Subject: Solar surface skimmer for home pools

Hello,

We sell pool equipment online and want a solar-powered floating robot that skims leaves, pollen and dust from private pools up to 20 m long. It should hold back particles down to 60 microns. It works alone all day, so it has to free itself from corners and ladders, and it must be visible after dark.

It may measure at most 660 × 560 × 180 mm over everything and weigh under 5 kg without chlorine. It also carries two standard chlorine tablets, 76 mm across, 25 mm thick and 200 g each. These must stay inside when someone lifts or tips the robot.

Our cordless range shares 3.7 V lithium-ion batteries, so please keep to that voltage. Running draw is set at 4.2 W, and it must run 2 hours without sun. Everything electrical has to survive 1 m of water for 30 minutes (IPX7). The rest must stand three seasons of sun and chlorinated water.

Parcels get dropped, so plan for a fall of 0.8 m in the carton. Most returns in this category come from leaks, and from customers who refit something the wrong way round after emptying it. Whatever they take out should need no tools and go back only one way. Our repair desk needs to reach the battery and motors with a screwdriver.

We expect to sell 10,000 a year and need a cost of 140 euros each, packed. The manufacturer has machining, sheet metal, plastics moulding and electronics assembly in house, and buys in castings, extrusions, rubber, foam, springs, textiles, die-cut parts and finishing.

Regards,
Purchasing, pool and garden

---

**What floats it, and what may get wet**

The robot weighs under 5 kg plus 0.4 kg of tablets, so it must displace roughly 5 litres inside a 660 × 560 mm footprint. A single closed hull would do that, but debris has to enter somewhere. I choose two pontoons with a 296 mm channel between them, bridged by a deck for the solar panels. Surface water enters at the bow, drops its debris in a tray and leaves below.

Should the pontoons be sealed? Each has a long seam, and four paddle axles pass through their inner walls. Every opening would be a possible leak, and leaks are what comes back. So I let the pontoons flood and drain through three holes in each keel, and fill them with closed-cell foam. A cracked hull then still floats. Only three housings need sealing: two motor cases and one electronics box. At 4.74 kg with tablets I expect it to draw 60 to 63 mm, below the seam at 72 mm. That needs a tank test.

**Moving water with 4.2 W**

A pump behind a basket is the obvious collector, but leaves choke its inlet. A paddle wheel moves the top layer and passes leaves whole. I use two alike: one at the bow sweeps water into the tray, one at the stern drives. Sharing one motor would be cheaper, but each time the robot backed out of a corner the front wheel would throw the catch overboard. Each paddle therefore has its own motor.

Each paddle is 70 mm in diameter and 286 mm long, with eight blades. At 100 rpm the tips run at 0.035 × 10.5 = 0.37 m/s. A blade dipping 30 mm and moving wholly at that speed meets ½ × 1000 × 1.2 × 0.0086 × 0.37² = 0.7 N, or 0.025 N·m at the tip. Three such blades need 0.075 N·m. A bought 28 mm gearmotor gives 0.1 N·m rated, and 0.18 N·m at the controller's 1 A limit. The 0.025 N·m left over at rated torque must cover seal, bushes and the bow wheels' drive, which has to be measured.

At the stern each pontoon is only about 57 mm wide inside and the motor body is 58 mm long, so it can't lie across. It lies lengthwise and drives the axle through 1:1 mitre gears. At 0.18 N·m and 8.5 mm mean radius the teeth carry 21 N, about 12 MPa at their roots, against roughly 70 MPa at which glass-filled polypropylene breaks; fatigue is to be tested.

Large mouldings vary in width, and that must not disturb the mesh. A fork moulded onto the motor case carries the axle's bushes on both sides of the gear. The paddle slides on hexagonal hubs with 1.6 mm of play at each end. Axles are stainless 316 in HDPE bushes. Gears and hubs are polypropylene, because chlorine doesn't crack it.

**Getting out of corners**

A rudder steers only while the robot moves, so it is no help in a corner. I put a 70 mm rubber-tyred wheel at each corner, 12 to 21 mm beyond the hull. The bow pair is driven from the front axle by spur and mitre gears, all 1:1, and turns outward in opposite senses, so the wheel that touches walks the bow sideways. Square on, both touch and their pulls cancel, so a way to turn off the wall must be worked out before release. The stern pair idles. If motor current shows a jam, the controller backs that paddle out. The course is random.

The price is that the bow wheels start about 35 mm above the water. In a pool filled closer to its edge they find no wall. I ask purchasing whether such pools count, as lower wheels would need a new bow drive.

**Sun and battery**

Two 6 W panels, about 393 × 133 mm each, fill the deck. They are polymer-faced, since glass adds mass and breaks in parcels. In full sun their 12 W exceeds the 4.2 W draw, and part of the surplus charges the battery. One 2.6 Ah cell holds 9.6 Wh against the 8.4 Wh needed, which leaves little for ageing. Two in parallel keep 3.7 V and hold 19.2 Wh.

**What the customer handles**

The tray slides out at the bow and the tablet drawer to starboard. Both have sprung latches, and ears that stop them going in end for end. I estimate 17 N to open the tray and 27 N for the drawer, against 3.9 N of tablets and the drawer's own weight; both are to be tested. On the tray's perforated floor lies a coarse screen with a 50 micron polyester mesh moulded into its underside, so neither goes back without the other. A notch in one corner of the screen fits a peg in the tray. A bulkhead behind it sends the water down through the mesh, and its grille, 2 mm above the drawer, keeps the tablets in their bays.

**Making it**

At 10,000 a year I mould the shell and pontoons in ASA, which stands sunlight, with 2.5 mm walls. Thermoformed skins need cheaper tools, but can't form the screw towers, wheel bosses and panel tabs, so all of those would become extra parts. Hubs, gears, bushes, tray and drawer are moulded too. The paddle has one constant section, so it is extruded and sawn. The pontoon foam is moulded from beads to fit round posts and motors; plain blocks are sawn. Shafts are turned, and gasket, mesh and label die-cut.

The cost aim decides the motor. A special underwater motor would save parts, but I take an ordinary one and seal it in a moulded case with a cap, an O-ring and a lip seal. The O-ring is squeezed from 1.5 to about 1.2 mm.

The electronics box hangs under a cover with twelve screws and a sponge gasket. The gasket presses with about 0.3 N per mm over 5 mm, or 0.06 MPa, against 0.01 MPa at 1 m depth. A membrane lets the box breathe as it heats and cools.

**Cables, assembly and repair**

Eight twin leads enter the box through grommets: two from panels, two from motors, four from corner lamps. They run above the waterline. Each motor lead has a slack loop and a sealed connector, so the top can be lifted before unplugging.

Each pontoon is finished on the bench with foam, motor unit, axles and gears. The paddles slide onto the starboard hubs, the port pontoon closes the other end, and the bulkhead drops in. The finished top is plugged in and held by eight screws from below. Tray and drawer go in last. For repair, the cover's twelve screws open the box; four more lift the board and two free the strap over the battery, which then peels off its adhesive pad. The eight screws from below free the top and both pontoons. One screw of each motor case lies behind a paddle, so the pontoons are slid off the paddles before the motor units are unscrewed.

**Check against the brief**

- Size: met, 594 × 506 × 157 mm over wheels and rails, against 660 × 560 × 180 mm.
- Mass: met in the model, at 4.34 kg without tablets against 5 kg. Dense foam could bring it to about 4.6 kg, to be weighed.
- Voltage: met, 3.7 V. Draw: to be tested. I estimate 2 × 0.5 A × 3.7 V = 3.7 W for the motors and 0.15 W for the lamps, which leaves 0.35 W for the controller; a jam briefly takes more.
- Two hours without sun: met, 19.2 / 4.2 = 4.6 h with a new battery.
- Tablets: both fit. Staying in when tipped is to be tested. Slots of 16 mm in the grille would pass a worn piece of 15 mm, so they are 5 mm wide, like those in the drawer's floor; what crumbs still escape has to be tested.
- 60 microns: met by the mesh at 50, missed by the tray as a whole. A gap of about 1 mm remains between its rear wall and the bulkhead, and some fine dust will slip by; how much is to be tested. Soft rubber lips must close this gap and the openings beside the mesh under the screen's lugs. Along the tray's sides they must wipe the channel walls above the grooves, to shut off the 1.2 mm latch slits and the 1.5 mm left open beside the flanges there; leaks past the lips and grooves need testing too. The lips' shape and softness have still to be worked out, as the rear one pushes against latches that open at 17 N. The screen's rim needs a seal too, as its 0.1 mm of play under the lugs can pass 60 microns.
- 20 m pools and escape from corners and ladders: to be tested. At half the tip speed one length takes about 110 s, but a random course promises no fixed coverage.
- Visible after dark: four blue corner lamps, brightness to be tested.
- IPX7, the 0.8 m drop and three seasons: to be tested. Chlorine embrittles nylon, so the mesh is polyester, and the sealing washers under the motor screws are polyethylene. It also attacks the acetal panel clips and NBR lip seals, which must become PP and FKM. All day for three seasons is thousands of hours, more than many small brushed motors last, so their maker must confirm it or they must become brushless.
- No tools: met. One way in: met for tray, drawer and coarse screen. A plain screen would also fit turned end for end, with its lifting tab at the back, and a loose mesh could be left out. Turned, this screen lands on the peg, which reaches 4 mm under its corner against 0.6 mm of side play. The peg holds that corner 20 - 9 = 11 mm too high to lie flat under the lugs. Upside down, the screen stands on its 13 mm tab.
- Screwdriver access: met for the battery. For the motors, clips, gears and axles must also come off, and whether a screwdriver is enough for these push fits is to be tested.
- Volume: moulded parts suit 10,000 a year. The shell's mould is the risk: its shut-offs at the wheels lean only 2.2 to 2.7 degrees, where a toolmaker likes 3 to 5, because the rail's tip leaves no more room. They will wear sooner, so the toolmaker must agree to them or plan replaceable inserts before release.
- 140 euros: not costed; a priced parts list with packing must show it. The standard motor, extruded paddle, six identical mitre gears and four identical wheels serve it.

**Open points**

The model below doesn't have the tray's lips, the screen's seal, the PP panel clips or the FKM lip seals yet, and its release waits for them. It also waits for a way to turn off a wall met square on, and for the toolmaker's answer on the shut-offs.

The bow wheels wait for purchasing's answer.

design.py (build123d, millimetres) builds the pieces and their assembly, and ends with product, the parts list, where each made piece names the folder of its shop programs. Its other words: bodies: what moves as one, the first standing still; joins: how the copies of a body hold; joints: a tree, each at 0 in the pose drawn; holds_by: the pair that keeps a setting, or hand, or load; stops: copies that meet at the end of a range; couples: gears, screws, belts and cables; followers: pushed along until they touch; cables: drawn only; order: each copy with the way it comes from, and how far; show: about six seconds of the product at work; comes_out: pulls right out; prop: only held or worked on; limbs: a latch, tab or flap that bends as part of its piece; yearly: how many are made in a year; spec: the ratings, loads, sizes and flows of such a product; drives: what moves each axis; tools: tool points with their payload; balances: it walks, flies, swims or balances. Part 1 of 3:

FILE: design.py
"""Solar pool skimmer: +y is the bow, +x starboard, z = 0 the keels."""
import functools
import math

from build123d import *


# Hull
SEAM, WALL = 72, 2.5
SIDE_X, SIDE_FLARE, CHANNEL_X = 222.5, 0.055, 148  # the hull widens toward the bow
STERN_Y, BOW_Y = -277, 285
SIDE_DRAFT, END_DRAFT, CHANNEL_DRAFT, RIB_DRAFT = 0.04, 0.025, 0.02, 0.01
SHUT_DRAFT = 0.06  # on walls that run on into a face where the mould's halves shut on each other
CORNER_R, GROOVE_R, ROOT_R = 1.25, 1, 0.6  # inside corners: between walls, in the tray's groove, and at the roots of ribs, posts and steps
BOW_CORNER_R, STERN_CORNER_R, KEEL_R = 28, 12, 7
SWEEP_Y, SWEEP_R = 175, 142  # the keel sweeps up to the bow
CREST_Y, CREST_Z, AFT_ARCH_R, FORE_ARCH_R, RAIL_EDGE_R = -125, 157, 335, 3400, 7.5
SPINE_X, SPINE_Z, DECK_FALL, DECK_DISH = 33, 128.4, 0.087, 0.035
DECK_PLAN = [(72, -274), (92, -266), (190, -266), (190, 300)]
PROW_X, PROW, PROW_RUN = 14, [(284, SEAM), (283.6, 86), (255, 106)], (1, -0.109, 0.052)  # the bow's profile, and how it sweeps back to each side
COVE_R, BROW_R, TRANSOM_R = 5, 9, 4
KNEE_X, KNEE_Y = 130, -259
STERN_GRIP, BOW_GRIP = (63, 51, 82), (63, 57, 78)  # half width at the rim, half width and height at the top
BULKHEAD_Y, BULKHEAD_Z, BULKHEAD_X, BULKHEAD_T = -57.5, (24, 110), 147, 1.8
GUIDE_X, GUIDE_Z, GRILLE_Y, GRILLE_Z, GRILLE_SLOT, GRILLE_PITCH = 143, 33, -162, 38.5, 5, 8  # its guides on the pontoons, and its grille over the tablets
BEAM_Y, BEAM_DEPTH = (41, 59), 20
WEB_Z, WEB_HOLE = 118, 8  # the sprue is drilled out of the web, which leaves a drain
RAIL_RIB_Y, RAIL_RIB_Z = (-100, -10, 60, 150), 112
TOWERS = [(176, -45, 111), (209, 105, 120), (214, 200, 113)]  # screw towers: x, y, top
LUG_SCREW = (142, -268)
FLOAT_Z, FLOAT_END, FLOAT_GAP, FLOAT_HUMP = 70, 233, 0.3, ((153, 180), (-6, 56))  # foam fills each pontoon, and a hump bears against the deck
CENTRE_FLOAT = (274, 60, 30)  # lies behind the bulkhead, and carries the battery and board
BOW_BAY_Z, STERN_BAY_Z, MOTOR_BAY_Z = 44, 53, 47  # floors of the foam's bays for gears and motor
DRAINS, DRAIN_D = [(178, -183), (178, 191), (172, 243)], 5  # water that gets into a pontoon runs out at its keel

# Bumper wheels
WHEEL_D, WHEEL_H, RIM_D, TREAD_RIBS = 70, 22, 54, 72
BOW_WHEEL, STERN_WHEEL = (218, 262, 98), (194, -262, 76)
SLOT_R, SLOT_GAP = WHEEL_D / 2 + 1.5, 2
SLEEVE_D, SLEEVE_Z, SLEEVE_TAPER, SLEEVE_HEAD = 9, (6, 8.5, WHEEL_H + 0.4, 29), 0.009, 13  # above the wheel's underside: head, shank, the shell's boss, tip
CROWN_R, CROWN_DOGS, CROWN_GABLE, CROWN_PIN = (8.5, 10.7), 8, 3.2, 4.7  # pointed dogs under the hub, which the spindle's cross pin finds at any angle

# Drive train
SHAFT_D, SHAFT_FLAT, STEP_D, STEP_FLAT, STEP_BUSH_D = 6, 2.55, 5, 2, 8.5
RUN, PRESS, FIRM_PRESS, LIGHT_PRESS = 0.2, 0.06, 0.09, 0.03  # play of a moulded bearing; interference of a push fit, of a soft bush, and in a glass-filled hub
MODULE, SPUR_TEETH, BEVEL_TEETH, BACKLASH = 1.25, 27, 18, 0.22
BEVEL_TOE, BEVEL_HEEL, BEVEL_HUB, SPUR_FACE, SPUR_W = 6.5, 10.5, 19.5, 13.5, 6  # from the pitch cones' apex
AXLE_Z, REAR_Y, FRONT_Y = 66, -220, BOW_WHEEL[1] - MODULE * SPUR_TEETH
PADDLE_R, PADDLE_X, BLADES, BLADE_T, PADDLE_BORE = 35, 143, 8, 1.8, 11
HUB_FLANGE, HUB_PLUG, HUB_PLAY, PADDLE_FLOAT = 1.8, 15, 0.3, 1.6  # the paddle slides on its hubs, so the hull's width doesn't bear on any gear
BUSH_D, BUSH_FLANGE, BUSH_FLANGE_D, BUSH_LAND, END_PLAY = 9, 1.5, 13, 2.8, 0.2
MOTOR_X, MOTOR_D, MOTOR_LONG, MOTOR_PCD, MOTOR_SHAFT = 178, 28, 58, 22, 24
CASE_LONG, CASE_MOUTH, CASE_LUG_R, CAP_T = 68, 30.2, 21, 2.5
GLAND_D, GLAND_W, LEAD_IN, LEAD_IN_ANGLE = 32.4, 2.3, 1.6, 17  # seat of the cap's O-ring 30 x 1.5, behind a lead-in to ISO 3601-2
FORK_BACK, FORK_BOSS, CASE_BOSSES = -0.5, (0, 13), [(-4, -20), (1.5, -52)]  # the fork's back, and the screws through the channel wall: above the axis, ahead of the motor's face
FORK_INNER, FORK_OUTER = BEVEL_HUB + END_PLAY + BUSH_FLANGE, 12.2  # from the motor's axis to each cheek of the fork that carries an axle
FOOT_X, FOOT_AHEAD, FOOT_Z, FOOT_T = 193.4, 12, 56, 2.6  # the fork's foot, screwed onto a post
LINK_AT, LINK_D, LINK_LONG, LOOP_W = (-18, 4, -106), 8, (20, 14), 17.5  # in-line connector behind each motor, and the width of its lead's loop
CLIP_D, CLIP_T, CLIP_GROOVE, CLIP_COLLAR, CLIP_ROOM = 3.96, 0.7, 0.75, 1.25, 2.2  # groove 4 h11 for a DIN 6799 clip, and what a shaft stands out for it
STEP_LONG, PILOT_LONG, CROSS_PIN_LONG, CROSS_PIN_Z = 7, 3, 24, BOW_WHEEL[2] + CROWN_PIN
HUB_X = PADDLE_X + PADDLE_FLOAT - HUB_PLUG
AXLE_X = HUB_X - CLIP_ROOM
BUSH_X = (HUB_X + HUB_PLUG + HUB_FLANGE + END_PLAY, MOTOR_X - FORK_INNER + BUSH_FLANGE)  # the ends of an axle's inner bush
OUTER_BUSH_X = MOTOR_X + FORK_OUTER - BUSH_FLANGE
SPACER = (10, 1.5, OUTER_BUSH_X - BUSH_X[1] - 2 * END_PLAY)  # diameter, wall, length
GEAR_SEAT_X, GEAR_HUB = OUTER_BUSH_X + STEP_LONG + END_PLAY, 9
BRACKET_X, BRACKET_LONG, BRACKET_Z, BRACKET_EAR, BRACKET_FLOOR, BRACKET_POST = BOW_WHEEL[0] - 36, 12, 52, 10, 1.5, 6
BRACKET_SLOT = 0.8  # one ear's socket and hole are this much longer than wide
SPINDLE_Z = AXLE_Z - BEVEL_HUB - STEP_LONG
IDLER_PIN_Z, IDLER_PIN_LONG, IDLER_POST_Z = 68, 40, STERN_WHEEL[2] + SLEEVE_Z[0] - END_PLAY

# Deck
PANEL = [(0.5, -145), (133.5, -138.5), (133.5, 235.5), (0.5, 248)]
PANEL_T, LEDGE_T, TAB_Y, TAB_W = 3, 2, (-95, 1, 97, 193), 6
PANEL_BAYS = [(-134, BULKHEAD_Y - 5), (BULKHEAD_Y + 5, BEAM_Y[0] - 3), (BEAM_Y[1] + 3, 226)]
CELL, CELL_Y, JUNCTION = 122, (-73, 50, 173), (90, -110)
WINDOW = [(23, -53), (21.3, 90), (12, 232)]
WINDOW_HOOKS, HOOK_DEPTH = [(20, 18), (14.2, 160)], 8

# Control cover and electronics box, on the sloping stern deck
COVER = [(50, -115), (65, -109.5), (121, -109.5), (96, 0)]
LABEL = [(48, -104.5), (62, -99.5), (109, -99.5), (87, -11.5)]
COVER_T, LABEL_Z, LABEL_T, LABEL_MARGIN = 3, 2.5, 0.25, 1  # the label lies in a recess
COVER_SCREWS = [(0, -5), (0, -108.5)] + [(s * x, y) for s in (1, -1) for x, y in ((29, -5), (88, -6.5), (103, -54), (112.5, -103), (37, -108.5))]
PILOT_LAMPS = [(x, -33) for x in (-20, 0, 20)]
SWITCH_Y, SWITCH_SLOT, SWITCH_TRAVEL, KNOB = -56, (24, 8), 16, 7.6
SLIDER, BEZEL = (40, 14, 3.2), (62, 20, 1.2)
GATE_RELIEF = (1, 4)  # depth and width of the pockets in the cover that take the gate stubs of slider and bezel
DETENT_ROOT, DETENT_X, DETENT_T, DETENT_SLIT, DETENT_NUB = -6, -18, 1.3, 1.5, 0.9  # two sprung arms click into a notch at on and at off; about 5 N move them
GUTTER_X, GUTTER_W, GUTTER_RISE, GUTTER_DEEP = 18, 2.5, 0.2, 0.8  # drains the slider's pocket aft, under the label
HATCH_INSET, GASKET_INSET, GASKET_R, GASKET_W, GASKET_T, GASKET_GROOVE = 10, 12.1, 8.5, 5, 5, 3.3  # soft sponge, squeezed by a third
VENT_AT, VENT_HOLE, VENT_D = (68, -55), 3, 10  # a membrane lets the box breathe
WELL_X, WELL_Y, WELL_Z, TROUGH_Y, TROUGH_Z, BOX_WALL, WELL_TAPER = 80, (-90, -19), -16, -42, -38.5, 2, 0.8
BATTERY_Y, BATTERY_D, BATTERY_LONG, BATTERY_Z, STRAP_X = -30.5, 19.5, 142, -27.35, 74.5
BOARD_X, BOARD_Y, BOARD_Z, BOARD_T = 56, (-87, -28), -10.6, 1.6
BOARD_SCREWS = [(s * x, y) for s in (1, -1) for x, y in ((50, -82), (40, -54))]
SOCKET_X, PORT_Y, PORT_Z, BATTERY_SOCKET = 55.2, (-37, -46.5, -62, -71.5), -10.5, (-32, -35)
CORE_D, PLUG_PITCH, TERMINAL_PITCH = 1.2, 2, 3.5
CABLE_D, GROMMET_D, CABLE_GATE_Y, LANE_X, LANE_Z = 2.6, 7.6, -168, (189, 195), 118  # a plug passes through its grommet's hole

# Corner lamps
STERN_LENS, BOW_LENS, LENS_H = (174, -242), (188, 238), 10  # where each ends across and along the hull
STERN_LED, BOW_LED = (182.5, -252), (225.5, 235)  # the back of each lamp, which lies level and faces its lens
LED_D, LED_LONG = 5.5, 11  # its potted sleeve

# Debris tray and tablet drawer
TRAY_X, TRAY_Y, TRAY_Z, TRAY_T, TRAY_DRAFT = 146, (-56, 240), (7, 29.5), 2, 0.2
GROOVE_X, GROOVE_Z, FLANGE_X = 157, (27.3, 30), 155.5
RAIL_NOSE = [(186, GROOVE_Z[0]), (226, 12.5)]  # the rails ramp down to the keel, and pick up a tray that comes in low
RAMP_Y, RAMP_R, TRAY_GRIP = 190, 72, (44, 227)
FIELD_X, FIELD_Y, MESH_PITCH, MESH_HOLE = (-100.5, -33.5, 33.5, 100.5), (12, 130), 10, 7.4
SCREEN_X, SCREEN_Y, SCREEN_T, FILTER_T = 139.3, (-48, 190), 1.6, 0.3
SCREEN_LUG_X, SCREEN_LUG_Y = 136.8, (-20, 70, 160)  # the screen is bowed to go under them
SCREEN_TAB = (24, 13)  # lifts the screen's front edge
SCREEN_NOTCH, SCREEN_PEG_Z = 5, 20  # a notch in one front corner fits a peg in the tray, so the screen can't go in end for end
TRAY_LATCH_Y, TRAY_LATCH_LONG, TRAY_LATCH_W, TRAY_LATCH_T, TRAY_SLIT = 225, 27, 7, 2.9, 1.2  # a pull of about 17 N opens the pair
TRAY_BARB, TRAY_BARB_RUN, MOUTH_Z, TRAY_EAR = 2.1, 2.3, 33.6, 6
DRAWER_Y, DRAWER_W, DRAWER_Z, DRAWER_END, DRAWER_LIP = -118, 100, (3, 36.5), -176, 42
BAY_X, DIVIDER_X, BAY_DRAFT, SLOT_PITCH, SLOT_W, SLOT_TOP = 122, 33, 0.125, 9.6, 4.4, 31
DRAWER_NOSE, DRAWER_EAR, FACE_T = (15, 6, 7), 2.5, 3.2  # the nose's chamfers: length, at each side, below; ears on the face keep it from going in end for end
TABLET_D, TABLET_H, TABLET_PLAY = 76, 25, 1.5  # 3 inch chlorine tablet

UP = (Align.CENTER, Align.CENTER, Align.MIN)
DOWN = (Align.CENTER, Align.CENTER, Align.MAX)
SIDES = (1, -1)


def facet(x, y, z, *normal):
    return Plane(origin=(x, y, z), z_dir=normal)


LOW_SIDE = facet(SIDE_X, 0, SEAM, 1, -SIDE_FLARE, 0.02)
LOW_STERN, LOW_BOW = facet(0, STERN_Y, SEAM, 0, -1, 0.02), facet(0, BOW_Y, SEAM, 0, 1, 0.02)
RAIL_SIDE, RAIL_INSIDE = facet(SIDE_X, 0, 88, 1, -0.059, 0.16), facet(184, 0, 140, -1, 0.035, 0.3)
RAIL_STERN, RAIL_BOW = facet(0, STERN_Y, SEAM, 0, -1, 0.09), facet(0, BOW_Y, 96, 0, 1, 0.22)
STERN_KNEE, KNEE_STERN = facet(KNEE_X, 0, SEAM, -1, 0, 0.95), facet(0, STERN_Y, SEAM, 0, -1, 0.17)
BOW_KNEE = facet(CHANNEL_X, 0, SEAM, -1, 0, 0.95)
STERN_DECK = Plane(origin=(0, -151.3, 141.4), x_dir=(1, 0, 0), z_dir=(0, -0.25, 1))
SPINE = Plane(origin=(0, 0, SPINE_Z), x_dir=(1, 0, 0), z_dir=(0, DECK_FALL, 1))
FIELD = {s: Plane(origin=(s * SPINE_X, 0, SPINE_Z), x_dir=(1, 0, s * DECK_DISH), z_dir=(-s * DECK_DISH, DECK_FALL, 1)) for s in SIDES}
MOTOR_FACE = BEVEL_TOE + MOTOR_SHAFT
FORK_AT = {(s, way): Plane(origin=(s * MOTOR_X, y - way * MOTOR_FACE, AXLE_Z), x_dir=(-way, 0, 0), z_dir=(0, way, 0)) for way, y in ((1, FRONT_Y), (-1, REAR_Y)) for s in SIDES}
MOTOR_AT = {s: FORK_AT[s, s] for s in SIDES}  # the front motor lies to starboard, the rear one to port
FEET = [(FOOT_X, FRONT_Y + FOOT_AHEAD), (FOOT_X, REAR_Y - FOOT_AHEAD)]
DRAWER_FACE = facet(SIDE_X + SIDE_FLARE * DRAWER_Y, 0, SEAM, 1, -SIDE_FLARE, -SIDE_DRAFT)
FACE_BACK = DRAWER_FACE.origin.X - SIDE_DRAFT * (SEAM - DRAWER_Z[1]) - FACE_T
STERN_LENS_Z = STERN_WHEEL[2] + WHEEL_H + SLOT_GAP
BOW_SLOT_Z = (BOW_WHEEL[2] - 1.5, BOW_WHEEL[2] + WHEEL_H + SLOT_GAP)


# ---------------------------------------------------------------- shared features

def block(x, y, z, draft=0.0):
    """A block between pairs of limits, whose sides spread by draft for each mm of height."""
    with BuildPart() as part:
        for level in z:
            grow = 2 * draft * (level - z[0])
            with BuildSketch(Plane.XY.offset(level)), Locations((sum(x) / 2, sum(y) / 2)):
                Rectangle(abs(x[1] - x[0]) + grow, abs(y[1] - y[0]) + grow)
        loft(ruled=True)
    return part.part


def post(x, y, z, d, draft=0.0):
    """An upright round post, d across at z[0], that spreads by draft on the way to z[1]."""
    far, high = d / 2 + draft * abs(z[1] - z[0]), abs(z[1] - z[0])
    with BuildPart() as part, Locations((x, y, min(z))):
        if draft:
            Cone(*((d / 2, far) if z[1] > z[0] else (far, d / 2)), high, align=UP)
        else:
            Cylinder(d / 2, high, align=UP)
    return part.part


def pilot(x, y, z, screw):
    """The cored hole for a tapping screw, from its mouth at z[0]."""
    return post(x, y, z, 0.8 * screw, -0.0095)


def turned(*points):
    """A solid of revolution about z through (radius, z) points."""
    with BuildPart() as part:
        with BuildSketch(Plane.XZ):
            Polygon(*points, align=None)
        revolve(axis=Axis.Z)
    return part.part


def ring(bore, outside, high):
    return turned((bore / 2, 0), (outside / 2, 0), (outside / 2, high), (bore / 2, high))


def bounded(planes, t, x=(100, 300), y=(-350, 350), z=(SEAM, 200)):
    """What lies t behind all the planes."""
    with BuildPart() as part:
        add(block(x, y, z))
        for plane in planes:
            split(bisect_by=plane.offset(-t), keep=Keep.BOTTOM)
    return part.part


def lies_on(plane, edge, t=0):
    return all(abs(plane.to_local_coords(edge @ u).Z + t) < 1e-3 for u in (0, 0.5, 1))


def corner(part, a, b, t=0):
    return [e for e in part.edges() if lies_on(a, e, t) and lies_on(b, e, t)]


def sharp(part, turn, where):
    """The edges whose middle passes the test, and whose faces meet at over 50 degrees: inside corners for a turn of -1, outside ones for 1."""
    sides = {}
    for face in part.faces():
        for edge in face.edges():
            if edge.length > 0.01 and where(edge @ 0.5):
                sides.setdefault(edge, []).append((face.normal_at(edge @ 0.5), edge % 0.5))
    return [edge for edge, pair in sides.items() if len(pair) == 2 and turn * pair[0][0].cross(pair[1][0]).dot(pair[0][1]) > 0.77]


def inside_corners(part, where=lambda p: True):
    return sharp(part, -1, where)


def outside_corners(part, where=lambda p: True):
    return sharp(part, 1, where)


def lies_under(plane, p, depth):
    """Whether a point lies so far straight below a plane."""
    return abs(plane.to_local_coords(p + Vector(0, 0, depth)).Z) < 1e-3


def both_sides(half):
    return half + [(-x, y) for x, y in half[::-1]]


def inset(points, t):
    """An anticlockwise outline, moved inward by t."""
    out = []
    for a, b, c in zip(points[-1:] + points, points, points[1:] + points[:1]):
        u, v = (Vector(b) - Vector(a)).normalized(), (Vector(c) - Vector(b)).normalized()
        p = Vector(b) + Vector(-u.Y - v.Y, u.X + v.X) * (t / (1 + u.dot(v)))
        out.append((p.X, p.Y))
    return out


def rounded(points, r):
    with BuildSketch() as sketch:
        Polygon(*points, align=None)
        fillet(sketch.vertices(), r)
    return sketch.sketch


def upright(plane, outline, z):
    """An outline on a sloping plane, drawn straight up from z[0] to z[1] above it, as the mould opens."""
    with BuildPart() as part:
        extrude(Pos(0, 0, z[0]) * plane.location * outline, z[1] - z[0], dir=(0, 0, 1))
    return part.part


def d_bore(d, flat, z):
    """A round hole with a flat toward +x, for a shaft that is pressed in."""
    with BuildPart() as part:
        with BuildSketch(Plane.XY.offset(z[0])):
            Circle((d - LIGHT_PRESS) / 2)
            split(bisect_by=Plane.YZ.offset(flat - LIGHT_PRESS / 2), keep=Keep.BOTTOM)
        extrude(amount=z[1] - z[0])
    return part.part


def athwart(points, x):
    """A side view through (y, z) points, drawn across the hull between two x."""
    with BuildPart() as part:
        with BuildSketch(Plane.YZ.offset(x[0])):
            Polygon(*points, align=None)
        extrude(amount=x[1] - x[0], dir=(1, 0, 0))
    return part.part


def sleeve_r(z):
    return SLEEVE_D / 2 + SLEEVE_TAPER * (SLEEVE_Z[2] - z)


def paired(*parts):
    return [p for part in parts for p in (part, part.mirror(Plane.YZ))]


def channel_x(z):
    return CHANNEL_X + CHANNEL_DRAFT * (SEAM - z)


# ---------------------------------------------------------------- upper shell

@functools.cache
def rail_body(t):
    """The starboard side rail with its knees, t under the skin."""
    low = SEAM - 2 * t
    with BuildPart() as skirt:
        add(bounded([LOW_SIDE, LOW_STERN, LOW_BOW], t, z=(low, 200)))
        fillet(corner(skirt.part, LOW_SIDE, LOW_BOW, t), BOW_CORNER_R - t)
        fillet(corner(skirt.part, LOW_SIDE, LOW_STERN, t), STERN_CORNER_R - t)
    with BuildPart() as rail:
        add(bounded([RAIL_SIDE, RAIL_INSIDE, RAIL_STERN, RAIL_BOW], t, z=(low - 1, CREST_Z + 2)))
        with BuildSketch(Plane.YZ):
            with BuildLine():
                aft = JernArc((CREST_Y, CREST_Z - t), (-1, 0), AFT_ARCH_R - t, 32)
                fore = JernArc((CREST_Y, CREST_Z - t), (1, 0), FORE_ARCH_R - t, -7.5)
                Polyline(aft @ 1, ((aft @ 1).X, 0), ((fore @ 1).X, 0), fore @ 1)
            make_face()
        extrude(amount=300, mode=Mode.INTERSECT)
        for side, end, r in ((RAIL_SIDE, RAIL_BOW, 22), (RAIL_INSIDE, RAIL_BOW, 14), (RAIL_SIDE, RAIL_STERN, 11), (RAIL_INSIDE, RAIL_STERN, 9)):
            fillet(corner(rail.part, side, end, t), r - t)
        fillet([e for e in rail.edges() if min(v.Z for v in e.vertices()) > 100], RAIL_EDGE_R - t)
    with BuildPart() as stern_knee:
        add(bounded([STERN_KNEE, KNEE_STERN], t, x=(100, 180), y=(-300, KNEE_Y - t), z=(low - 1, 114 - t)))
        fillet(corner(stern_knee.part, STERN_KNEE, KNEE_STERN, t), 5 - t)
    with BuildPart() as bow_knee:
        add(bounded([BOW_KNEE, RAIL_BOW], t, x=(100, 200), y=(235, 300), z=(low - 1, 114 - t)))
        fillet(corner(bow_knee.part, BOW_KNEE, RAIL_BOW, t), 20 - t)
    with BuildPart() as whole:
        add([rail.part, stern_knee.part, bow_knee.part])
        add(skirt.part, mode=Mode.INTERSECT)
    return whole.part


def brow(corners):
    """What the blend takes off the edge between the deck and the bow's bevel, which runs through these corners."""
    (y, z), (top_y, top_z) = PROW[1:]
    a, b = SPINE.z_dir, Vector(0, top_z - z, y - top_y).normalized()
    centre = (a + b) * (0.03 - BROW_R / (1 + a.dot(b)))
    arc = [centre + n * BROW_R for n in (a, (a + b).normalized(), b)]
    section = Wire([Edge.make_three_point_arc(*arc), *Wire.make_polygon([arc[2], a + b, arc[0]], close=False).edges()])
    return Solid.make_loft([Pos(corner) * section for corner in sorted(map(tuple, corners))], ruled=True)


@functools.cache
def deck_body(t):
    """The dished deck between the rails, with transom and bevelled bow, t under the skin."""
    with BuildPart() as deck:
        for z in (SEAM - 2 * t, CREST_Z):
            with BuildSketch(Plane.XY.offset(z)):
                Polygon(*inset(both_sides(DECK_PLAN), t + (z - SEAM) * END_DRAFT), align=None)
        loft(ruled=True)
        with BuildSketch(Plane.XZ.shift_origin((0, 0, SPINE_Z - t))):
            Polygon(*both_sides([(SPINE_X, 0), (SPINE_X + 200, 200 * DECK_DISH), (SPINE_X + 200, 90)]), align=None)
        extrude(amount=320, dir=(0, 1, -DECK_FALL), both=True, mode=Mode.SUBTRACT)
        split(bisect_by=STERN_DECK.offset(-t), keep=Keep.BOTTOM)
        foot, chine, crest = map(Vector, PROW)
        profile = [tuple(p)[:2] for p in (chine + (foot - chine) * 4, chine, chine + (crest - chine) * 6, Vector(0, 300), Vector(400, 300), Vector(400, 30))]
        for x, run in ((0, (1, 0, 0)), (PROW_X, PROW_RUN), (-PROW_X, (-PROW_RUN[0], *PROW_RUN[1:]))):
            with BuildSketch(Plane.YZ.offset(x)) as prow:
                Polygon(*inset(profile[::-1], -t), align=None)
                fillet(prow.vertices().sort_by_distance(tuple(chine))[0], 7 - t)
            extrude(amount=230, dir=run, both=True, mode=Mode.SUBTRACT)
        if not t:
            aft = lambda: [e for e in deck.edges() if abs(e.center().X) < 180 and e.center().Y < -260 and e.center().Z > SEAM + 5]
            fillet([e for e in aft() if not lies_on(STERN_DECK, e)], 10)
            fillet([e for e in aft() if lies_on(STERN_DECK, e)], TRANSOM_R)
            add(brow([v for v in deck.vertices() if v.Y > 200 and v.Z > PROW[2][1] - 2]), mode=Mode.SUBTRACT)
        elif t == WALL:
            fillet([e for e in deck.edges() if e.center().Y < -260 and lies_on(STERN_DECK, e, t)], TRANSOM_R - t)
    return deck.part


def cove(deck, y):
    """The blend along the foot of the starboard rail, between two stations."""
    foot, a, b = deck & RAIL_INSIDE, deck.z_dir, RAIL_INSIDE.z_dir
    start, end = (foot.position + foot.direction * ((v - foot.position.Y) / foot.direction.Y) - (a + b) * 0.03 for v in y)
    centre = start + (a + b) * (COVE_R / (1 + a.dot(b)))
    arc = [centre - n * COVE_R for n in (a, (a + b).normalized(), b)]
    back = Wire.make_polygon([arc[2], arc[2] - b * 0.8, start - (a + b) * 0.6, arc[0] - a * 0.8, arc[0]], close=False)
    return Solid.extrude(Face(Wire([Edge.make_three_point_arc(*arc), *back.edges()])), end - start)


@functools.cache
def shell_body(t):
    with BuildPart() as body:
        add([deck_body(t), *paired(rail_body(t))])
        if not t:
            ridge = ((STERN_DECK & RAIL_INSIDE) & FIELD[1]).Y
            add(paired(cove(STERN_DECK, (-261, ridge - 0.1)), cove(FIELD[1], (ridge + 0.3, 238))))
    return body.part


def lens_zone(end, play=0.0):
    """The notch in the starboard rail that a corner lens fills."""
    (x, y), z, out = (BOW_LENS, SEAM, 1) if end == "bow" else (STERN_LENS, STERN_LENS_Z, -1)
    with BuildPart() as zone:
        with BuildSketch(Plane.XZ.offset(out - y)):
            Polygon((x - 3 + play, z - 1), (245, z - 1), (245, z + LENS_H - play / 5), (x + 2 + play, z + LENS_H - play / 5), align=None)
        extrude(amount=-out * 51)
        split(bisect_by=facet(0, y + out * play, z + LENS_H / 2, 0, -out, SHUT_DRAFT), keep=Keep.BOTTOM)
    return zone.part


def hand_holds():
    with BuildPart() as grips:
        for (wide, narrow, top), y in ((STERN_GRIP, -262), (BOW_GRIP, 290)):
            with BuildSketch(Plane.XZ.offset(-y)) as notch:
                Polygon(*both_sides([(wide, SEAM - 2), (wide, SEAM), (narrow, top)]), align=None)
                fillet(notch.vertices().group_by(Axis.Y)[-1], 4)
            extrude(amount=22)
    return grips.part


def stern_bay():
    return post(*STERN_WHEEL[:2], (STERN_LENS_Z, SEAM - 2), 2 * SLOT_R, SHUT_DRAFT)


def bow_slot():
    return post(*BOW_WHEEL[:2], BOW_SLOT_Z, 2 * SLOT_R)


def hatch_outline(t, r):
    return rounded(inset(both_sides(COVER[2:]), t), r)


def window_outline(t):
    aft, mid, fore = [(x - t, y + way * t) for (x, y), way in zip(WINDOW, (1, 0, -1))]
    with BuildSketch() as outline:
        with BuildLine():
            Polyline((0, aft[1]), aft)
            ThreePointArc(aft, mid, fore)
            Polyline(fore, (0, fore[1]))
            mirror(about=Plane.YZ)
        make_face()
        fillet([v for v in outline.vertices() if abs(v.X) > 1], 7 - t)
    return outline.sketch


def on_field(x, y, z):
    with BuildSketch() as patch, Locations((sum(x) / 2, sum(y) / 2)):
        Rectangle(x[1] - x[0], y[1] - y[0])
    return upright(FIELD[1], patch.sketch, z)


def panel_recess():
    with BuildPart() as recess:
        add(upright(FIELD[1], rounded(inset(PANEL, -0.5), 1), (-PANEL_T - 0.1, 5)))
        fillet([e for e in recess.edges() if lies_under(FIELD[1], e @ 0.5, PANEL_T + 0.1)], ROOT_R)
    return recess.part


def tab_windows():
    """The core rises through these to form the undersides of the tabs that hold a panel's outer edge."""
    with BuildPart() as window:
        for z in (0.25, -12):
            spread = 2 * SHUT_DRAFT * (0.25 - z)
            with BuildSketch(Pos(0, 0, z) * FIELD[1].location), Locations((PANEL[1][0] - 1.05, 0)):
                Rectangle(3.9 + spread, TAB_W + 1 + spread)
        loft(ruled=True)
    return [Pos(FIELD[1].y_dir * y) * window.part for y in TAB_Y]


def clip_slots():
    return [on_field(x, (y - 4.2, y + 3.3), (z, 2)) for y in TAB_Y for x, z in (((-3, -0.3), -12), ((-1, 0.2), -PANEL_T - 0.1))]


def window_opening():
    """Down through the deck, and to the web of the beam that crosses under it."""
    with BuildPart() as opening:
        add(upright(SPINE, window_outline(2.5), (-5, 3)))
        add(block((-WINDOW[1][0] + 2.4, WINDOW[1][0] - 2.4), (BEAM_Y[0] + 1.5, BEAM_Y[1] - 1.5), (WEB_Z, WEB_Z + 3), RIB_DRAFT))
    return opening.part


def shell_fittings():
    """Ribs, walls and bosses of the starboard half."""
    with BuildPart() as inside:
        add(block((CHANNEL_X + 0.4, CHANNEL_X + 1.9), (STERN_Y, BOW_Y), (SEAM, CREST_Z), RIB_DRAFT))  # channel wall
        add(block((140, 160), (CABLE_GATE_Y - 6, CABLE_GATE_Y + 6), (SEAM - 1, 128), -RIB_DRAFT), mode=Mode.SUBTRACT)
        add(block((-5, CHANNEL_X + 1), (BULKHEAD_Y - 0.2, BULKHEAD_Y + 1), (BULKHEAD_Z[1], CREST_Z), RIB_DRAFT))  # holds the bulkhead down
        for y in BEAM_Y:
            add(block((-5, CHANNEL_X + 1), (y - 0.75, y + 0.75), (SPINE_Z - DECK_FALL * y - BEAM_DEPTH, CREST_Z), RIB_DRAFT))
        for y in RAIL_RIB_Y:  # these brace the rail and grip the cables
            add(block((CHANNEL_X + 1, 240), (y - 0.65, y + 0.65), (RAIL_RIB_Z, CREST_Z), RIB_DRAFT))
            add([block((x - 1.25, x + 1.25), (y - 3, y + 3), (RAIL_RIB_Z - 1, LANE_Z + 3), -RIB_DRAFT) for x in LANE_X], mode=Mode.SUBTRACT)
        add([post(x, y, (z, CREST_Z), 7, RIB_DRAFT) for x, y, z in (*TOWERS, (*LUG_SCREW, SEAM))])
        add([post(x, y, (z + SLEEVE_Z[2], CREST_Z), 12.2, RIB_DRAFT) for x, y, z in (BOW_WHEEL, STERN_WHEEL)])  # bosses of the wheels' sleeves
        add(block((STERN_WHEEL[0], 210), (STERN_WHEEL[1] - 3.5, STERN_WHEEL[1] + 3.5), (STERN_LENS_Z + LENS_H + 0.2, CREST_Z), RIB_DRAFT))
        add(block((-5, WINDOW[1][0] + 0.7), BEAM_Y, (WEB_Z - WALL, CREST_Z), RIB_DRAFT))  # the beam's web, which takes the sprue
        add(upright(FIELD[1], rounded(inset(PANEL, -2.8), 3), (-PANEL_T - 0.1 - LEDGE_T, 0)))  # the panel's ledge
        add(shell_body(1.6), mode=Mode.INTERSECT)
        split(bisect_by=Plane.YZ)
    return inside.part


def at_root(p):
    """Whether a point, on either side, lies where a wall, rib, boss or ledge meets the underside of the deck, a rib the inside of its rail, or a beam its web."""
    p = Vector(abs(p.X), p.Y, p.Z)
    decks = [(SPINE, WALL), (FIELD[1], WALL), (FIELD[1], PANEL_T + 0.1 + LEDGE_T), *([(STERN_DECK, WALL / STERN_DECK.z_dir.Z)] if p.Y > KNEE_Y else [])]
    in_rail = p.X > RAIL_INSIDE.origin.X - 4 and p.Z > LANE_Z + 3.5 and any(abs(p.Y - y) < 1.5 for y in RAIL_RIB_Y)
    at_web = p.X < 1 and abs(p.Z - WEB_Z + WALL) < 0.01
    return in_rail or at_web or any(lies_under(plane, p, depth) for plane, depth in decks)


@functools.cache
def shell_moulding():
    with BuildPart() as shell:
        add(shell_body(0))
        add(shell_body(WALL), mode=Mode.SUBTRACT)
        add([hand_holds(), *paired(stern_bay(), lens_zone("stern"), lens_zone("bow"), bow_slot())], mode=Mode.SUBTRACT)
        add(paired(shell_fittings()))
        fillet(inside_corners(shell.part, at_root), ROOT_R)
        add(paired(*(on_field((-0.3, 1.9), (y - 4, y + 4), (-9, -4)) for y in TAB_Y)))  # catches of the panel clips
        # pilot holes of the hull screws, seats of the wheels' sleeves
        holes = [pilot(x, y, (z, CREST_Z), 3.5) for x, y, z in TOWERS]
        mouth, floor = SLEEVE_Z[2:]
        seat = turned((0, mouth), (SLEEVE_D / 2 + 0.4, mouth), *((sleeve_r(z) - FIRM_PRESS / 2, z) for z in (mouth + 0.4, floor)), (4, floor), (3.7, 60), (0, 60))
        holes += [Pos(*spot) * seat for spot in (BOW_WHEEL, STERN_WHEEL)]
        add(paired(pilot(*LUG_SCREW, (SEAM, SEAM + 8.3), 3.5), *(hole & shell_body(WALL) for hole in holes)), mode=Mode.SUBTRACT)
        # solar panels: recess, openings under it, tabs and clip slots
        add(paired(panel_recess()), mode=Mode.SUBTRACT)
        add(paired(*(on_field((7, 111), bay, (-8, 0)) for bay in PANEL_BAYS)), mode=Mode.SUBTRACT)
        add(paired(*(on_field((PANEL[1][0] - 2.5, PANEL[1][0] + 3.5), (y - TAB_W / 2, y + TAB_W / 2), (-0.5, 1.8)) for y in TAB_Y)))
        add(paired(*tab_windows(), *clip_slots()), mode=Mode.SUBTRACT)
        # window opening, with a catch for each hook
        add(window_opening(), mode=Mode.SUBTRACT)
        for x, y in WINDOW_HOOKS:
            add(paired(upright(SPINE, rounded([(x, y - 10), (x + 2.4, y - 10), (x + 2.4, y + 10), (x, y + 10)], 0.4), (-HOOK_DEPTH, -0.3))))
        # hatch of the electronics box
        add(upright(STERN_DECK, hatch_outline(HATCH_INSET, 7), (-4, 2)), mode=Mode.SUBTRACT)
        spots = [STERN_DECK.from_local_coords((x, y, -WALL / 2)) for x, y in COVER_SCREWS]
        add([post(p.X, p.Y, (p.Z - 3, p.Z + 3), 4) for p in spots], mode=Mode.SUBTRACT)
    return shell.part


@functools.cache
def make_shell():
    with BuildPart() as shell:
        add(shell_moulding())
        add(post(0, sum(BEAM_Y) / 2, (WEB_Z - 4, WEB_Z + 1), WEB_HOLE), mode=Mode.SUBTRACT)
    return shell.part


# ---------------------------------------------------------------- pontoons

@functools.cache
def pontoon_body(t):
    """The starboard pontoon, t under the skin."""
    with BuildPart() as hull:
        for z, flare in ((-5, 46), (SEAM + 2 * t, 20)):
            d = SEAM - z
            aft, fore, x = STERN_Y + t + END_DRAFT * d, BOW_Y - t - END_DRAFT * d, channel_x(z) + t
            corners = [(x, aft), *((SIDE_X - t - SIDE_DRAFT * d + SIDE_FLARE * y, y) for y in (aft, fore)), (x, fore)]
            with BuildSketch(Plane.XY.offset(z)) as plan:
                Polygon(*corners, align=None)
                for at, r in zip(corners, (10, STERN_CORNER_R, BOW_CORNER_R, flare)):
                    fillet(plan.vertices().sort_by_distance(at)[0], r - t)
        loft(ruled=True)
        with BuildSketch(Plane.YZ):
            with BuildLine():
                forefoot = JernArc((SWEEP_Y, t), (1, 0), SWEEP_R - t, 58)
                Polyline(forefoot @ 1, ((forefoot @ 1).X, 99), (-300, 99), (-300, t), (SWEEP_Y, t))
            make_face()
        extrude(amount=300, mode=Mode.INTERSECT)
        fillet([e for e in hull.edges() if max(v.Z for v in e.vertices()) < 60 and abs(e.center().Y - SWEEP_Y) > 0.01], KEEL_R - t)
    return hull.part


def drawer_mouth(t=0):
    """The recess in the starboard side that takes the ears of the drawer's face."""
    half, top = DRAWER_W / 2 + DRAWER_EAR + 0.5 + t, DRAWER_Z[1] + (0.8 + t if t else 1.3)
    with BuildPart() as mouth:
        add(block((200, 235), (DRAWER_Y - half, DRAWER_Y + half), (top, -5), -0.012 if t else 0))
        split(bisect_by=facet(FACE_BACK - 0.8 - t, DRAWER_Y, top, 1, -SIDE_FLARE, -0.012 if t else 0))
    return mouth.part


def drawer_way(side, t=0):
    """The drawer runs through the starboard pontoon and ends in a pocket of the port one."""
    half, top = DRAWER_W / 2 + 0.3, DRAWER_Z[1] + (0.4 if side > 0 or t else ROOT_R)
    with BuildPart() as way:
        if t:
            add(block((140, 235 if side > 0 else t - DRAWER_END), (DRAWER_Y - half - t - 0.3, DRAWER_Y + half + t + 0.3), (top + t + 0.4, -5), -0.012))
        else:
            for x, grow in ((140, 0), (235, 0.9)) if side > 0 else ((140, 0.36), (-DRAWER_END, 0)):
                low, high = DRAWER_Z[0] - 0.1 - grow, top + grow
                with BuildSketch(Plane.YZ.offset(x)), Locations((DRAWER_Y, (low + high) / 2)):
                    Rectangle(2 * (half + grow), high - low)
            loft(ruled=True)
        if not t:  # the flat of the pocket's end is the drawer's stop
            fillet(outside_corners(way.part, lambda p: 141 < p.X < 234), ROOT_R)
        elif side < 0:
            fillet(outside_corners(way.part, lambda p: p.X > 141 and p.Z > 0), ROOT_R + t)
        if side > 0:
            add(drawer_mouth(t))
    return way.part


@functools.cache
def tray_way(t):
    """The channel wall steps back under the tray's groove. Toward the bow the groove's roof rises, and dips again to the ridge that the tray's latch clicks behind."""
    ridge, low = TRAY_LATCH_Y + 2.1, TRAY_Z[1] + 0.4
    flank = (MOUTH_Z - low) * TRAY_BARB_RUN / TRAY_BARB
    roof = [(-99, GROOVE_Z[1]), (ridge - 22, GROOVE_Z[1]), (ridge - 9, MOUTH_Z), (ridge - flank, MOUTH_Z), (ridge, low), (ridge + 1, low), (ridge + 11, MOUTH_Z), (320, MOUTH_Z)]
    with BuildPart() as way:
        for z in (-5, 40):
            with BuildSketch(Plane.XY.offset(z)), Locations((140, TRAY_Y[0] - t - CHANNEL_DRAFT * (GROOVE_Z[1] - z))):
                Rectangle(GROOVE_X - 140 + t + CHANNEL_DRAFT * (GROOVE_Z[1] - z), 360, align=Align.MIN)
        loft(ruled=True)
        with BuildSketch(Plane.YZ.offset(130)) as over:
            Polygon(*((y, z + t) for y, z in roof), (320, 45), (-99, 45), align=None)
            for stations, r in (((2, 3, 6), 1.5 + t), ((1, 4, 5), 1.4)):
                fillet([over.vertices().sort_by_distance((roof[k][0], roof[k][1] + t))[0] for k in stations], r)
        extrude(amount=40, dir=(1, 0, 0), mode=Mode.SUBTRACT)
        if not t:
            add(tray_rail(), mode=Mode.SUBTRACT)
        fillet(outside_corners(way.part, lambda p: p.X > GROOVE_X - 1 and p.Y < BOW_Y and p.Z > 0), GROOVE_R + t)
    return way.part


def tray_rail():
    with BuildPart() as rail:
        for x, grow in ((CHANNEL_X + 1.5, 0), (GROOVE_X + 1, 0.08)):
            top = [(TRAY_Y[0] - 1, GROOVE_Z[0]), *RAIL_NOSE]
            with BuildSketch(Plane.YZ.offset(x)):
                Polygon(*((y, z - 2 - grow) for y, z in top), *((y, z + grow) for y, z in top[::-1]), align=None)
        loft(ruled=True)
    return rail.part


def bulkhead_front(z):
    """The bulkhead's wall leans forward by its draft."""
    return BULKHEAD_Y + BULKHEAD_T / 2 + RIB_DRAFT * (z - SEAM)


def bulkhead_edge(x, z, t=0):
    """The bulkhead's rim, t thicker on each side: a wedge that goes thin end first into its guides."""
    back = lambda level: bulkhead_front(level) - BULKHEAD_T - 2 * RIB_DRAFT * (level - GUIDE_Z) - t
    return athwart([(back(z[0]), z[0]), *((bulkhead_front(level) + t, level) for level in z), (back(z[1]), z[1])], x)


@functools.cache
def pontoon_form(side, t):
    with BuildPart() as form:
        add(pontoon_body(t))
        for way in (tray_way(t), drawer_way(side, t)):
            add(way, mode=Mode.SUBTRACT)
            if t >= WALL:  # the hollow's edges are the moulding's inside corners, and the foam follows them
                fillet(outside_corners(form.part, lambda p: p.Z < SEAM - 20), CORNER_R + WALL - t)
    return form.part


def posts():
    """The hollow posts that rise from the keel: x, y, top, diameter at the top."""
    return [*((x, y, z + 1.5, 12.6) for x, y, z in TOWERS), (*STERN_WHEEL[:2], IDLER_POST_Z, 10.6), *((x, y, FOOT_Z - 10, 8.6) for x, y in FEET)]


def screw_wells():
    """Wells up from the keel: one to each tower's screw, and those that core the posts of the idler pin and of the forks' feet."""
    tops = [*((x, y, z - WALL, 9) for x, y, z in TOWERS), (*STERN_WHEEL[:2], IDLER_PIN_Z - 2, 7), *((x, y, FOOT_Z - 12, 5) for x, y in FEET)]
    return [post(x, y, (z, -2), d, 0.02) for x, y, z, d in tops]


def drains():
    return [post(x, y, (MOTOR_BAY_Z + 10, -2), DRAIN_D, 0.02) for x, y in DRAINS]


def bush_slots():
    with BuildPart() as slots:
        with BuildSketch(Plane.YZ.offset(CHANNEL_X - 2)):
            for y in (REAR_Y, FRONT_Y):
                r = BUSH_D / 2 + 0.05
                top = r + SHUT_DRAFT * (SEAM - 0.9 - AXLE_Z)
                with BuildLine():
                    ThreePointArc((y - r, AXLE_Z), (y, AXLE_Z - r), (y + r, AXLE_Z))
                    Polyline((y + r, AXLE_Z), (y + top, SEAM - 0.9), (y + r + 1, SEAM + 0.1), (y - r - 1, SEAM + 0.1), (y - top, SEAM - 0.9), (y - r, AXLE_Z))
                make_face()
        extrude(amount=6)
    return slots.part


def wall_screw_spots(side):
    """(y, z) of the screws through the channel wall: three into the motor's case, and one into the carrier at the other end."""
    bosses = [*((side, boss) for boss in (FORK_BOSS, *CASE_BOSSES)), (-side, FORK_BOSS)]
    return [(p.Y, p.Z) for p in (FORK_AT[side, way].from_local_coords((0, *boss)) for way, boss in bosses)]


def wall_screw_holes(side):
    pin = turned((0, -9), (3.1, -9), (3.1, 0), (1.6, 0), (1.6, 2.6), (0, 2.6))
    return [Plane.YZ.offset(CHANNEL_X + 0.5) * Pos(y, z) * pin for y, z in wall_screw_spots(side)]


def bulkhead_guide():
    """Two ribs on the channel wall, and a floor between them."""
    with BuildPart() as guide:
        add(Plane.YZ * block((BULKHEAD_Y - 3.5, BULKHEAD_Y + 2.7), (GUIDE_Z - 1.8, SEAM + 1), (GUIDE_X, CHANNEL_X + 1.5), 0.02))
        split(bisect_by=Plane.XY.offset(SEAM), keep=Keep.BOTTOM)
        add(bulkhead_edge((140, 160), (GUIDE_Z, SEAM), 0.15), mode=Mode.SUBTRACT)
    return guide.part


def pontoon(side):
    """Either pontoon, lying to starboard."""
    with BuildPart() as inside:
        add([post(x, y, (z, -1), d, 0.02) for x, y, z, d in posts()])
        add([post(x, y, (z, z + 2), 7.2, 0.1) for x, y, z in TOWERS], mode=Mode.SUBTRACT)  # these centre the shell's bosses
        add([post(x, y, (FOOT_Z, FOOT_Z - 11), 6, RIB_DRAFT) for x, y in FEET])
        add(post(*BOW_WHEEL[:2], (AXLE_Z - BEVEL_HUB - END_PLAY - BUSH_FLANGE, 20), 12.5, RIB_DRAFT))
        x = BRACKET_X + BRACKET_LONG / 2
        for y in (BOW_WHEEL[1] - BRACKET_EAR, BOW_WHEEL[1] + BRACKET_EAR):  # the gear bracket's posts, each with a gusset
            add(post(x, y, (BRACKET_Z, 15), BRACKET_POST, RIB_DRAFT))
            add(block((BRACKET_X - 2, BRACKET_X + BRACKET_LONG + 2), (y - 0.7, y + 0.7), (BRACKET_Z - 1.3, 15), -RIB_DRAFT))
        add(block((x + 0.8, x + 2.2), (FEET[0][1], BOW_WHEEL[1] + BRACKET_EAR), (FOOT_Z - 10.5, 10), -RIB_DRAFT))  # ties them to the fork's post
        add(block((100, 300), (-300, 300), (-5, SEAM)) - pontoon_body(WALL / 2), mode=Mode.SUBTRACT)
    with BuildPart() as lug:  # carries the shell's stern knee
        add(upright(Plane.XY, rounded([(KNEE_X, STERN_Y + 0.3), (160, STERN_Y + 0.3), (160, KNEE_Y), (KNEE_X, KNEE_Y)], 4), (SEAM - 8, SEAM)))
        add(block((KNEE_X + 2, CHANNEL_X + 6), (STERN_Y + 2.3, KNEE_Y - 2), (SEAM - WALL, SEAM - 9), -0.02), mode=Mode.SUBTRACT)
        add(pontoon_body(WALL / 2), mode=Mode.SUBTRACT)
    with BuildPart() as hull:
        add(pontoon_form(side, 0))
        add(pontoon_form(side, WALL), mode=Mode.SUBTRACT)
        add([inside.part, lug.part, tray_rail().split(Plane.YZ.offset(GROOVE_X - 2), Keep.BOTTOM), bulkhead_guide()])  # the rail's nose stands out past the keel's round
        at_tower = lambda p: p.Z < 20 and any(math.dist((p.X, p.Y), spot[:2]) < 10 for spot in (*TOWERS, FEET[1]))
        at_guide = lambda p: abs(p.X - channel_x(p.Z)) < 0.01 and abs(p.Y - BULKHEAD_Y) < 5 and p.Z > GUIDE_Z - 3
        fillet(inside_corners(hull.part, lambda p: at_tower(p) or at_guide(p)), ROOT_R)
        add(block((140, 235 if side > 0 else -DRAWER_END), (DRAWER_Y - DRAWER_LIP, DRAWER_Y + DRAWER_LIP), (-1, DRAWER_Z[0] + 1)), mode=Mode.SUBTRACT)
        add([*screw_wells(), *drains(), bush_slots(), *wall_screw_holes(side), *(pilot(x, y, (FOOT_Z, FOOT_Z - 10), 2.9) for x, y in FEET)], mode=Mode.SUBTRACT)
        add([post(x, y, (z - 4, z + 1), 3.9) for x, y, z in (*TOWERS, (*LUG_SCREW, SEAM))], mode=Mode.SUBTRACT)
        r = (SHAFT_D - PRESS) / 2
        add(Pos(*STERN_WHEEL[:2], 0) * turned((0, IDLER_PIN_Z), (r, IDLER_PIN_Z), (r, IDLER_POST_Z - 0.6), (r + 0.6, IDLER_POST_Z), (0, IDLER_POST_Z)), mode=Mode.SUBTRACT)
        r = (STEP_BUSH_D - FIRM_PRESS) / 2
        holes = [Pos(*BOW_WHEEL[:2], AXLE_Z - BEVEL_HUB - END_PLAY - BUSH_FLANGE) * turned((0, -25), (3.9, -25), (r, -6), (r, -0.4), (r + 0.4, 0), (0, 0))]
        holes += [pilot(BRACKET_X + BRACKET_LONG / 2, BOW_WHEEL[1] + s * BRACKET_EAR, (BRACKET_Z, 15), 2.9) for s in SIDES]
        add([hole & pontoon_body(WALL) for hole in holes], mode=Mode.SUBTRACT)
        fillet(inside_corners(hull.part, lambda p: math.dist((p.X, p.Y), BOW_WHEEL[:2]) < 9), ROOT_R)  # round the foot of the spindle's boss, and in its bore
    return hull.part


@functools.cache
def make_starboard_pontoon():
    return pontoon(1)


@functools.cache
def make_port_pontoon():
    with BuildPart() as hull:
        add(pontoon(-1))
        mirror(about=Plane.YZ, mode=Mode.REPLACE)
    return hull.part


def float_bays(side):
    """What is sunk into a float from above: bays for both forks, each with a drain in its floor, for the motor and the lugs of its cap, and a slot that pinches the connector."""
    behind = lambda *z: sorted(MOTOR_AT[side].from_local_coords((0, 0, v)).Y for v in z)
    sunk = lambda x, y, floor, draft=SHUT_DRAFT: block(x, y, (floor, FLOAT_Z + 1), draft)
    x, link, tower = MOTOR_X - LINK_AT[0], LINK_D / 2 - 0.3, TOWERS[1]
    beside = [sunk((x - 5, tower[0] + 9), (tower[1] - 10, tower[1] + 10), MOTOR_BAY_Z)] if side > 0 else []  # the front motor's bay takes in a tower
    return [*beside, sunk((140, 240), (DRAINS[1][1] - DRAIN_D, 245), BOW_BAY_Z), sunk((140, 240), (REAR_Y - FOOT_AHEAD - 6, DRAINS[0][1] + DRAIN_D), STERN_BAY_Z),
            sunk((140, MOTOR_X + 20), behind(12, -CASE_LONG - 30), MOTOR_BAY_Z), sunk((MOTOR_X - 6, MOTOR_X + 6), behind(11 - CASE_LONG, -CASE_LONG - 8), AXLE_Z - CASE_LUG_R - 6),
            sunk((x - link, x + link), behind(-CASE_LONG - 20, LINK_AT[2] - sum(LINK_LONG) - 16), AXLE_Z + LINK_AT[1] - LINK_D / 2, 0.02)]


def hull_float(side):
    """Closed-cell foam, moulded to the inside of either pontoon. The pair carries the robot at its waterline with the pontoons flooded."""
    with BuildPart() as foam:
        add(Pos(0, 0, -FLOAT_GAP) * pontoon_form(side, WALL + FLOAT_GAP))
        add(block((100, 300), (-300, FLOAT_END - 1.4), (0, FLOAT_Z), 0.02), mode=Mode.INTERSECT)
        add(block(*FLOAT_HUMP, (FLOAT_Z, CREST_Z), -0.02))
        split(bisect_by=FIELD[1].offset(-PANEL_T - 0.1 - LEDGE_T), keep=Keep.BOTTOM)
        add([*float_bays(side), *(post(x, y, (max(z, FLOAT_Z), -1), d + 1, 0.02) for x, y, z, d in posts() if y < FLOAT_END), *drains()[:2]], mode=Mode.SUBTRACT)
        add(block((STERN_WHEEL[0] - 4, 220), (-290, STERN_WHEEL[1] + 6), (FLOAT_Z, -1), 0.02), mode=Mode.SUBTRACT)  # the corner behind the idler's post
    return foam.part


def make_starboard_float():
    return hull_float(1)


def make_port_float():
    with BuildPart() as foam:
        add(hull_float(-1))
        mirror(about=Plane.YZ, mode=Mode.REPLACE)
    return foam.part


def make_centre_float():
    with BuildPart() as foam:
        Box(*CENTRE_FLOAT, align=UP)
    return foam.part

def grille_box(t=0):
    """The open box that makes the bulkhead's wall, cheeks and grille, t inside its outer faces."""
    low = GRILLE_Z + t
    with BuildPart() as box:
        add(block((t + 2 - GUIDE_X, GUIDE_X - 2 - t), (GRILLE_Y + t, bulkhead_front(low) - t), (low, BULKHEAD_Z[1]), RIB_DRAFT))
        fillet(outside_corners(box.part, lambda p: p.Z < BULKHEAD_Z[1] - 1 and (t or p.Y < BULKHEAD_Y - 5)), 1.5 * BULKHEAD_T - t)  # outside, the wall runs on past the box
    return box.part


def over_cheeks():
    """The cheeks slope down from the wall to a low lip round the grille."""
    lip = GRILLE_Z + 7
    return athwart([(GRILLE_Y - 5, lip), (GRILLE_Y + 25, lip), (BULKHEAD_Y - 4, BULKHEAD_Z[1]), (GRILLE_Y - 5, BULKHEAD_Z[1])], (-160, 160))


def make_bulkhead():
    """It drops into a guide on each pontoon and laps the tray's rear wall. Its grille lies 2 over the drawer and keeps the tablets in their bays."""
    reach = (BULKHEAD_Y - 10, GRILLE_Y + 8)
    with BuildPart() as bulkhead:
        add([grille_box(), *paired(bulkhead_edge((GUIDE_X - 6, BULKHEAD_X), (GUIDE_Z, BULKHEAD_Z[1]))), bulkhead_edge((-BULKHEAD_X, BULKHEAD_X), (GUIDE_Z, GRILLE_Z))])
        add(block((0.5 - GUIDE_X, GUIDE_X - 0.5), (bulkhead_front(GUIDE_Z) - BULKHEAD_T, bulkhead_front(GUIDE_Z)), (GUIDE_Z, BULKHEAD_Z[0]), RIB_DRAFT))
        fillet(inside_corners(bulkhead.part, lambda p: p.Z > GRILLE_Z - 0.1), BULKHEAD_T / 2)
        add([grille_box(BULKHEAD_T), over_cheeks()], mode=Mode.SUBTRACT)
        with BuildSketch(Plane.XY.offset(GRILLE_Z)), Locations((0, sum(reach) / 2)), GridLocations(GRILLE_PITCH, 0, 32, 1):
            RectangleRounded(GRILLE_SLOT, reach[0] - reach[1], 2)
        extrude(amount=BULKHEAD_T, mode=Mode.SUBTRACT)
    return bulkhead.part


# ---------------------------------------------------------------- wheels, paddles and gears

def make_wheel_hub():
    mid, r, foot = WHEEL_H / 2, RIM_D / 2, SLEEVE_Z[1] + END_PLAY
    bore, (inner, outer) = lambda z: sleeve_r(z) + RUN / 2, CROWN_R
    with BuildPart() as hub:
        add(turned((bore(foot) + 0.4, foot), (6.6, foot), (6.7, 16.5), (inner - 0.15, 16.5), (inner, 0), (outer - 0.15, 0), (outer, 16.5), (r - 2.3, 16.5), (r - 2, 0), (r - 0.2, 0),
                   (r, mid - 1), (r + 2, mid - 1), (r + 2, mid + 1), (r, mid + 1), (r - 0.2, WHEEL_H), (r - 2.2, WHEEL_H), (r - 2.3, 19), (22, 19), (21.9, 21), (20.3, 21), (20.2, 19),
                   (6.8, 19), (6.7, WHEEL_H), (bore(WHEEL_H), WHEEL_H), (bore(foot), foot + 0.4)))
        with BuildSketch(Plane.XY.offset(16)), PolarLocations(15.5, 8):
            SlotOverall(8.5, 5, rotation=90)
        extrude(amount=4, mode=Mode.SUBTRACT)
        mouth, slot, top = inner * math.tan(math.pi / CROWN_DOGS) - 0.25, CROSS_PIN_D / 2 + 0.06, CROWN_PIN + CROSS_PIN_D / 2 + 0.1
        with PolarLocations(0, CROWN_DOGS):
            add(athwart(both_sides([(mouth, 0), (slot + 0.04, CROWN_GABLE), (slot, top)]), (inner - 1.5, outer + 1)), mode=Mode.SUBTRACT)
    return hub.part


def make_wheel_sleeve():
    """Pressed up through a wheel into the shell, it keeps the wheel in place while the hull is closed, and its funnel finds the spindle or idler pin."""
    (head, shank, _, tip), bore = SLEEVE_Z, (SHAFT_D + RUN) / 2
    with BuildPart() as sleeve:
        add(turned((SLEEVE_HEAD / 2 - 1, head), (SLEEVE_HEAD / 2, head), (SLEEVE_HEAD / 2, shank), (sleeve_r(shank), shank), (sleeve_r(tip - 0.4), tip - 0.4), (sleeve_r(tip) - 0.3, tip),
                   (bore, tip), (bore, tip - BUSH_LAND), (bore + 0.17, shank - 0.2)))
    return sleeve.part


def make_tyre():
    mid, r, out = WHEEL_H / 2, RIM_D / 2, WHEEL_D / 2
    with BuildPart() as tyre:
        add(turned((r - 0.2, 0), (out - 1.5, 0), (out - 0.2, 1.3), (out, mid), (out - 0.2, WHEEL_H - 1.3), (out - 1.5, WHEEL_H), (r - 0.2, WHEEL_H),
                   (r, mid + 1), (r + 2, mid + 1), (r + 2, mid - 1), (r, mid - 1)))
        with BuildSketch(), PolarLocations(out, TREAD_RIBS):
            Polygon((-0.9, 0), (0.2, -0.9), (0.2, 0.9), align=None)
        extrude(amount=WHEEL_H, mode=Mode.SUBTRACT)
    return tyre.part


def paddle_section():
    """Outline of the extruded paddle, and its hexagonal bore."""
    blade = [(8.5, -BLADE_T / 2), (PADDLE_R - 0.4, -BLADE_T / 2), (PADDLE_R, -0.5), (PADDLE_R, 0.5), (PADDLE_R - 0.4, BLADE_T / 2), (8.5, BLADE_T / 2)]
    turn = lambda p, angle: tuple(Vector(p).rotate(Axis.Z, angle))[:2]
    return [turn(p, (k + 0.5) * 360 / BLADES) for k in range(BLADES) for p in blade], [turn((PADDLE_BORE / math.sqrt(3), 0), 60 * k) for k in range(6)]


def make_paddle():
    outline, bore = paddle_section()
    with BuildPart() as paddle:
        with BuildSketch():
            Polygon(*outline, align=None)
            Polygon(*bore, align=None, mode=Mode.SUBTRACT)
        extrude(amount=PADDLE_X, both=True)
    return paddle.part


def make_paddle_hub():
    with BuildPart() as hub:
        for z, across in ((0, PADDLE_BORE - 1.8), (1.5, PADDLE_BORE - HUB_PLAY - 0.25), (HUB_PLUG, PADDLE_BORE - HUB_PLAY)):
            with BuildSketch(Plane.XY.offset(z)):
                RegularPolygon(across / 2, 6, major_radius=False)
        loft(ruled=True)
        add(post(0, 0, (HUB_PLUG, HUB_PLUG + HUB_FLANGE), 20, -0.02))
        add(d_bore(SHAFT_D, SHAFT_FLAT, (0, HUB_PLUG + HUB_FLANGE)), mode=Mode.SUBTRACT)
    return hub.part


def flanged_bush(shaft_d, d, flange_d, long):
    """A straight land behind the flange is pressed in, and one in the middle of the bore runs on the shaft; the rest has draft."""
    bore, land, mid = (shaft_d + RUN) / 2, BUSH_FLANGE + BUSH_LAND, long / 2
    tip, mouth = d / 2 - RIB_DRAFT * (long - land), bore + RIB_DRAFT * (mid - BUSH_LAND / 2)
    return turned((mouth + 0.5, 0), (flange_d / 2, 0), (flange_d / 2, BUSH_FLANGE), (d / 2, BUSH_FLANGE), (d / 2, land), (tip, long - 0.4), (tip - 0.35, long),
                  (mouth + 0.3, long), (mouth, long - 0.3), (bore, mid + BUSH_LAND / 2), (bore, mid - BUSH_LAND / 2), (mouth, 0.5))


def make_paddle_bush():  # its flange takes the mitre gear's thrust, and its end is the fork's pilot in the channel wall
    return flanged_bush(SHAFT_D, BUSH_D, BUSH_FLANGE_D, BUSH_X[1] - BUSH_X[0])


def make_spindle_bush():  # under each spindle, and at the outer end of each axle
    return flanged_bush(STEP_D, STEP_BUSH_D, 11, STEP_LONG)


def make_bush_spacer():  # keeps both bushes home in a fork that has no gear
    d, wall, long = SPACER
    return ring(d - 2 * wall, d, long)


# Shafts: (diameter, up to z) steps, (distance from the axis, from z, to z) flats, and the z at which each clip's groove starts
HUB_SEAT, BEVEL_SEAT, JOURNAL, GEAR_SEAT = CLIP_ROOM + HUB_PLUG + HUB_FLANGE, MOTOR_X - BEVEL_HUB - AXLE_X, OUTER_BUSH_X - END_PLAY - AXLE_X, GEAR_SEAT_X - AXLE_X
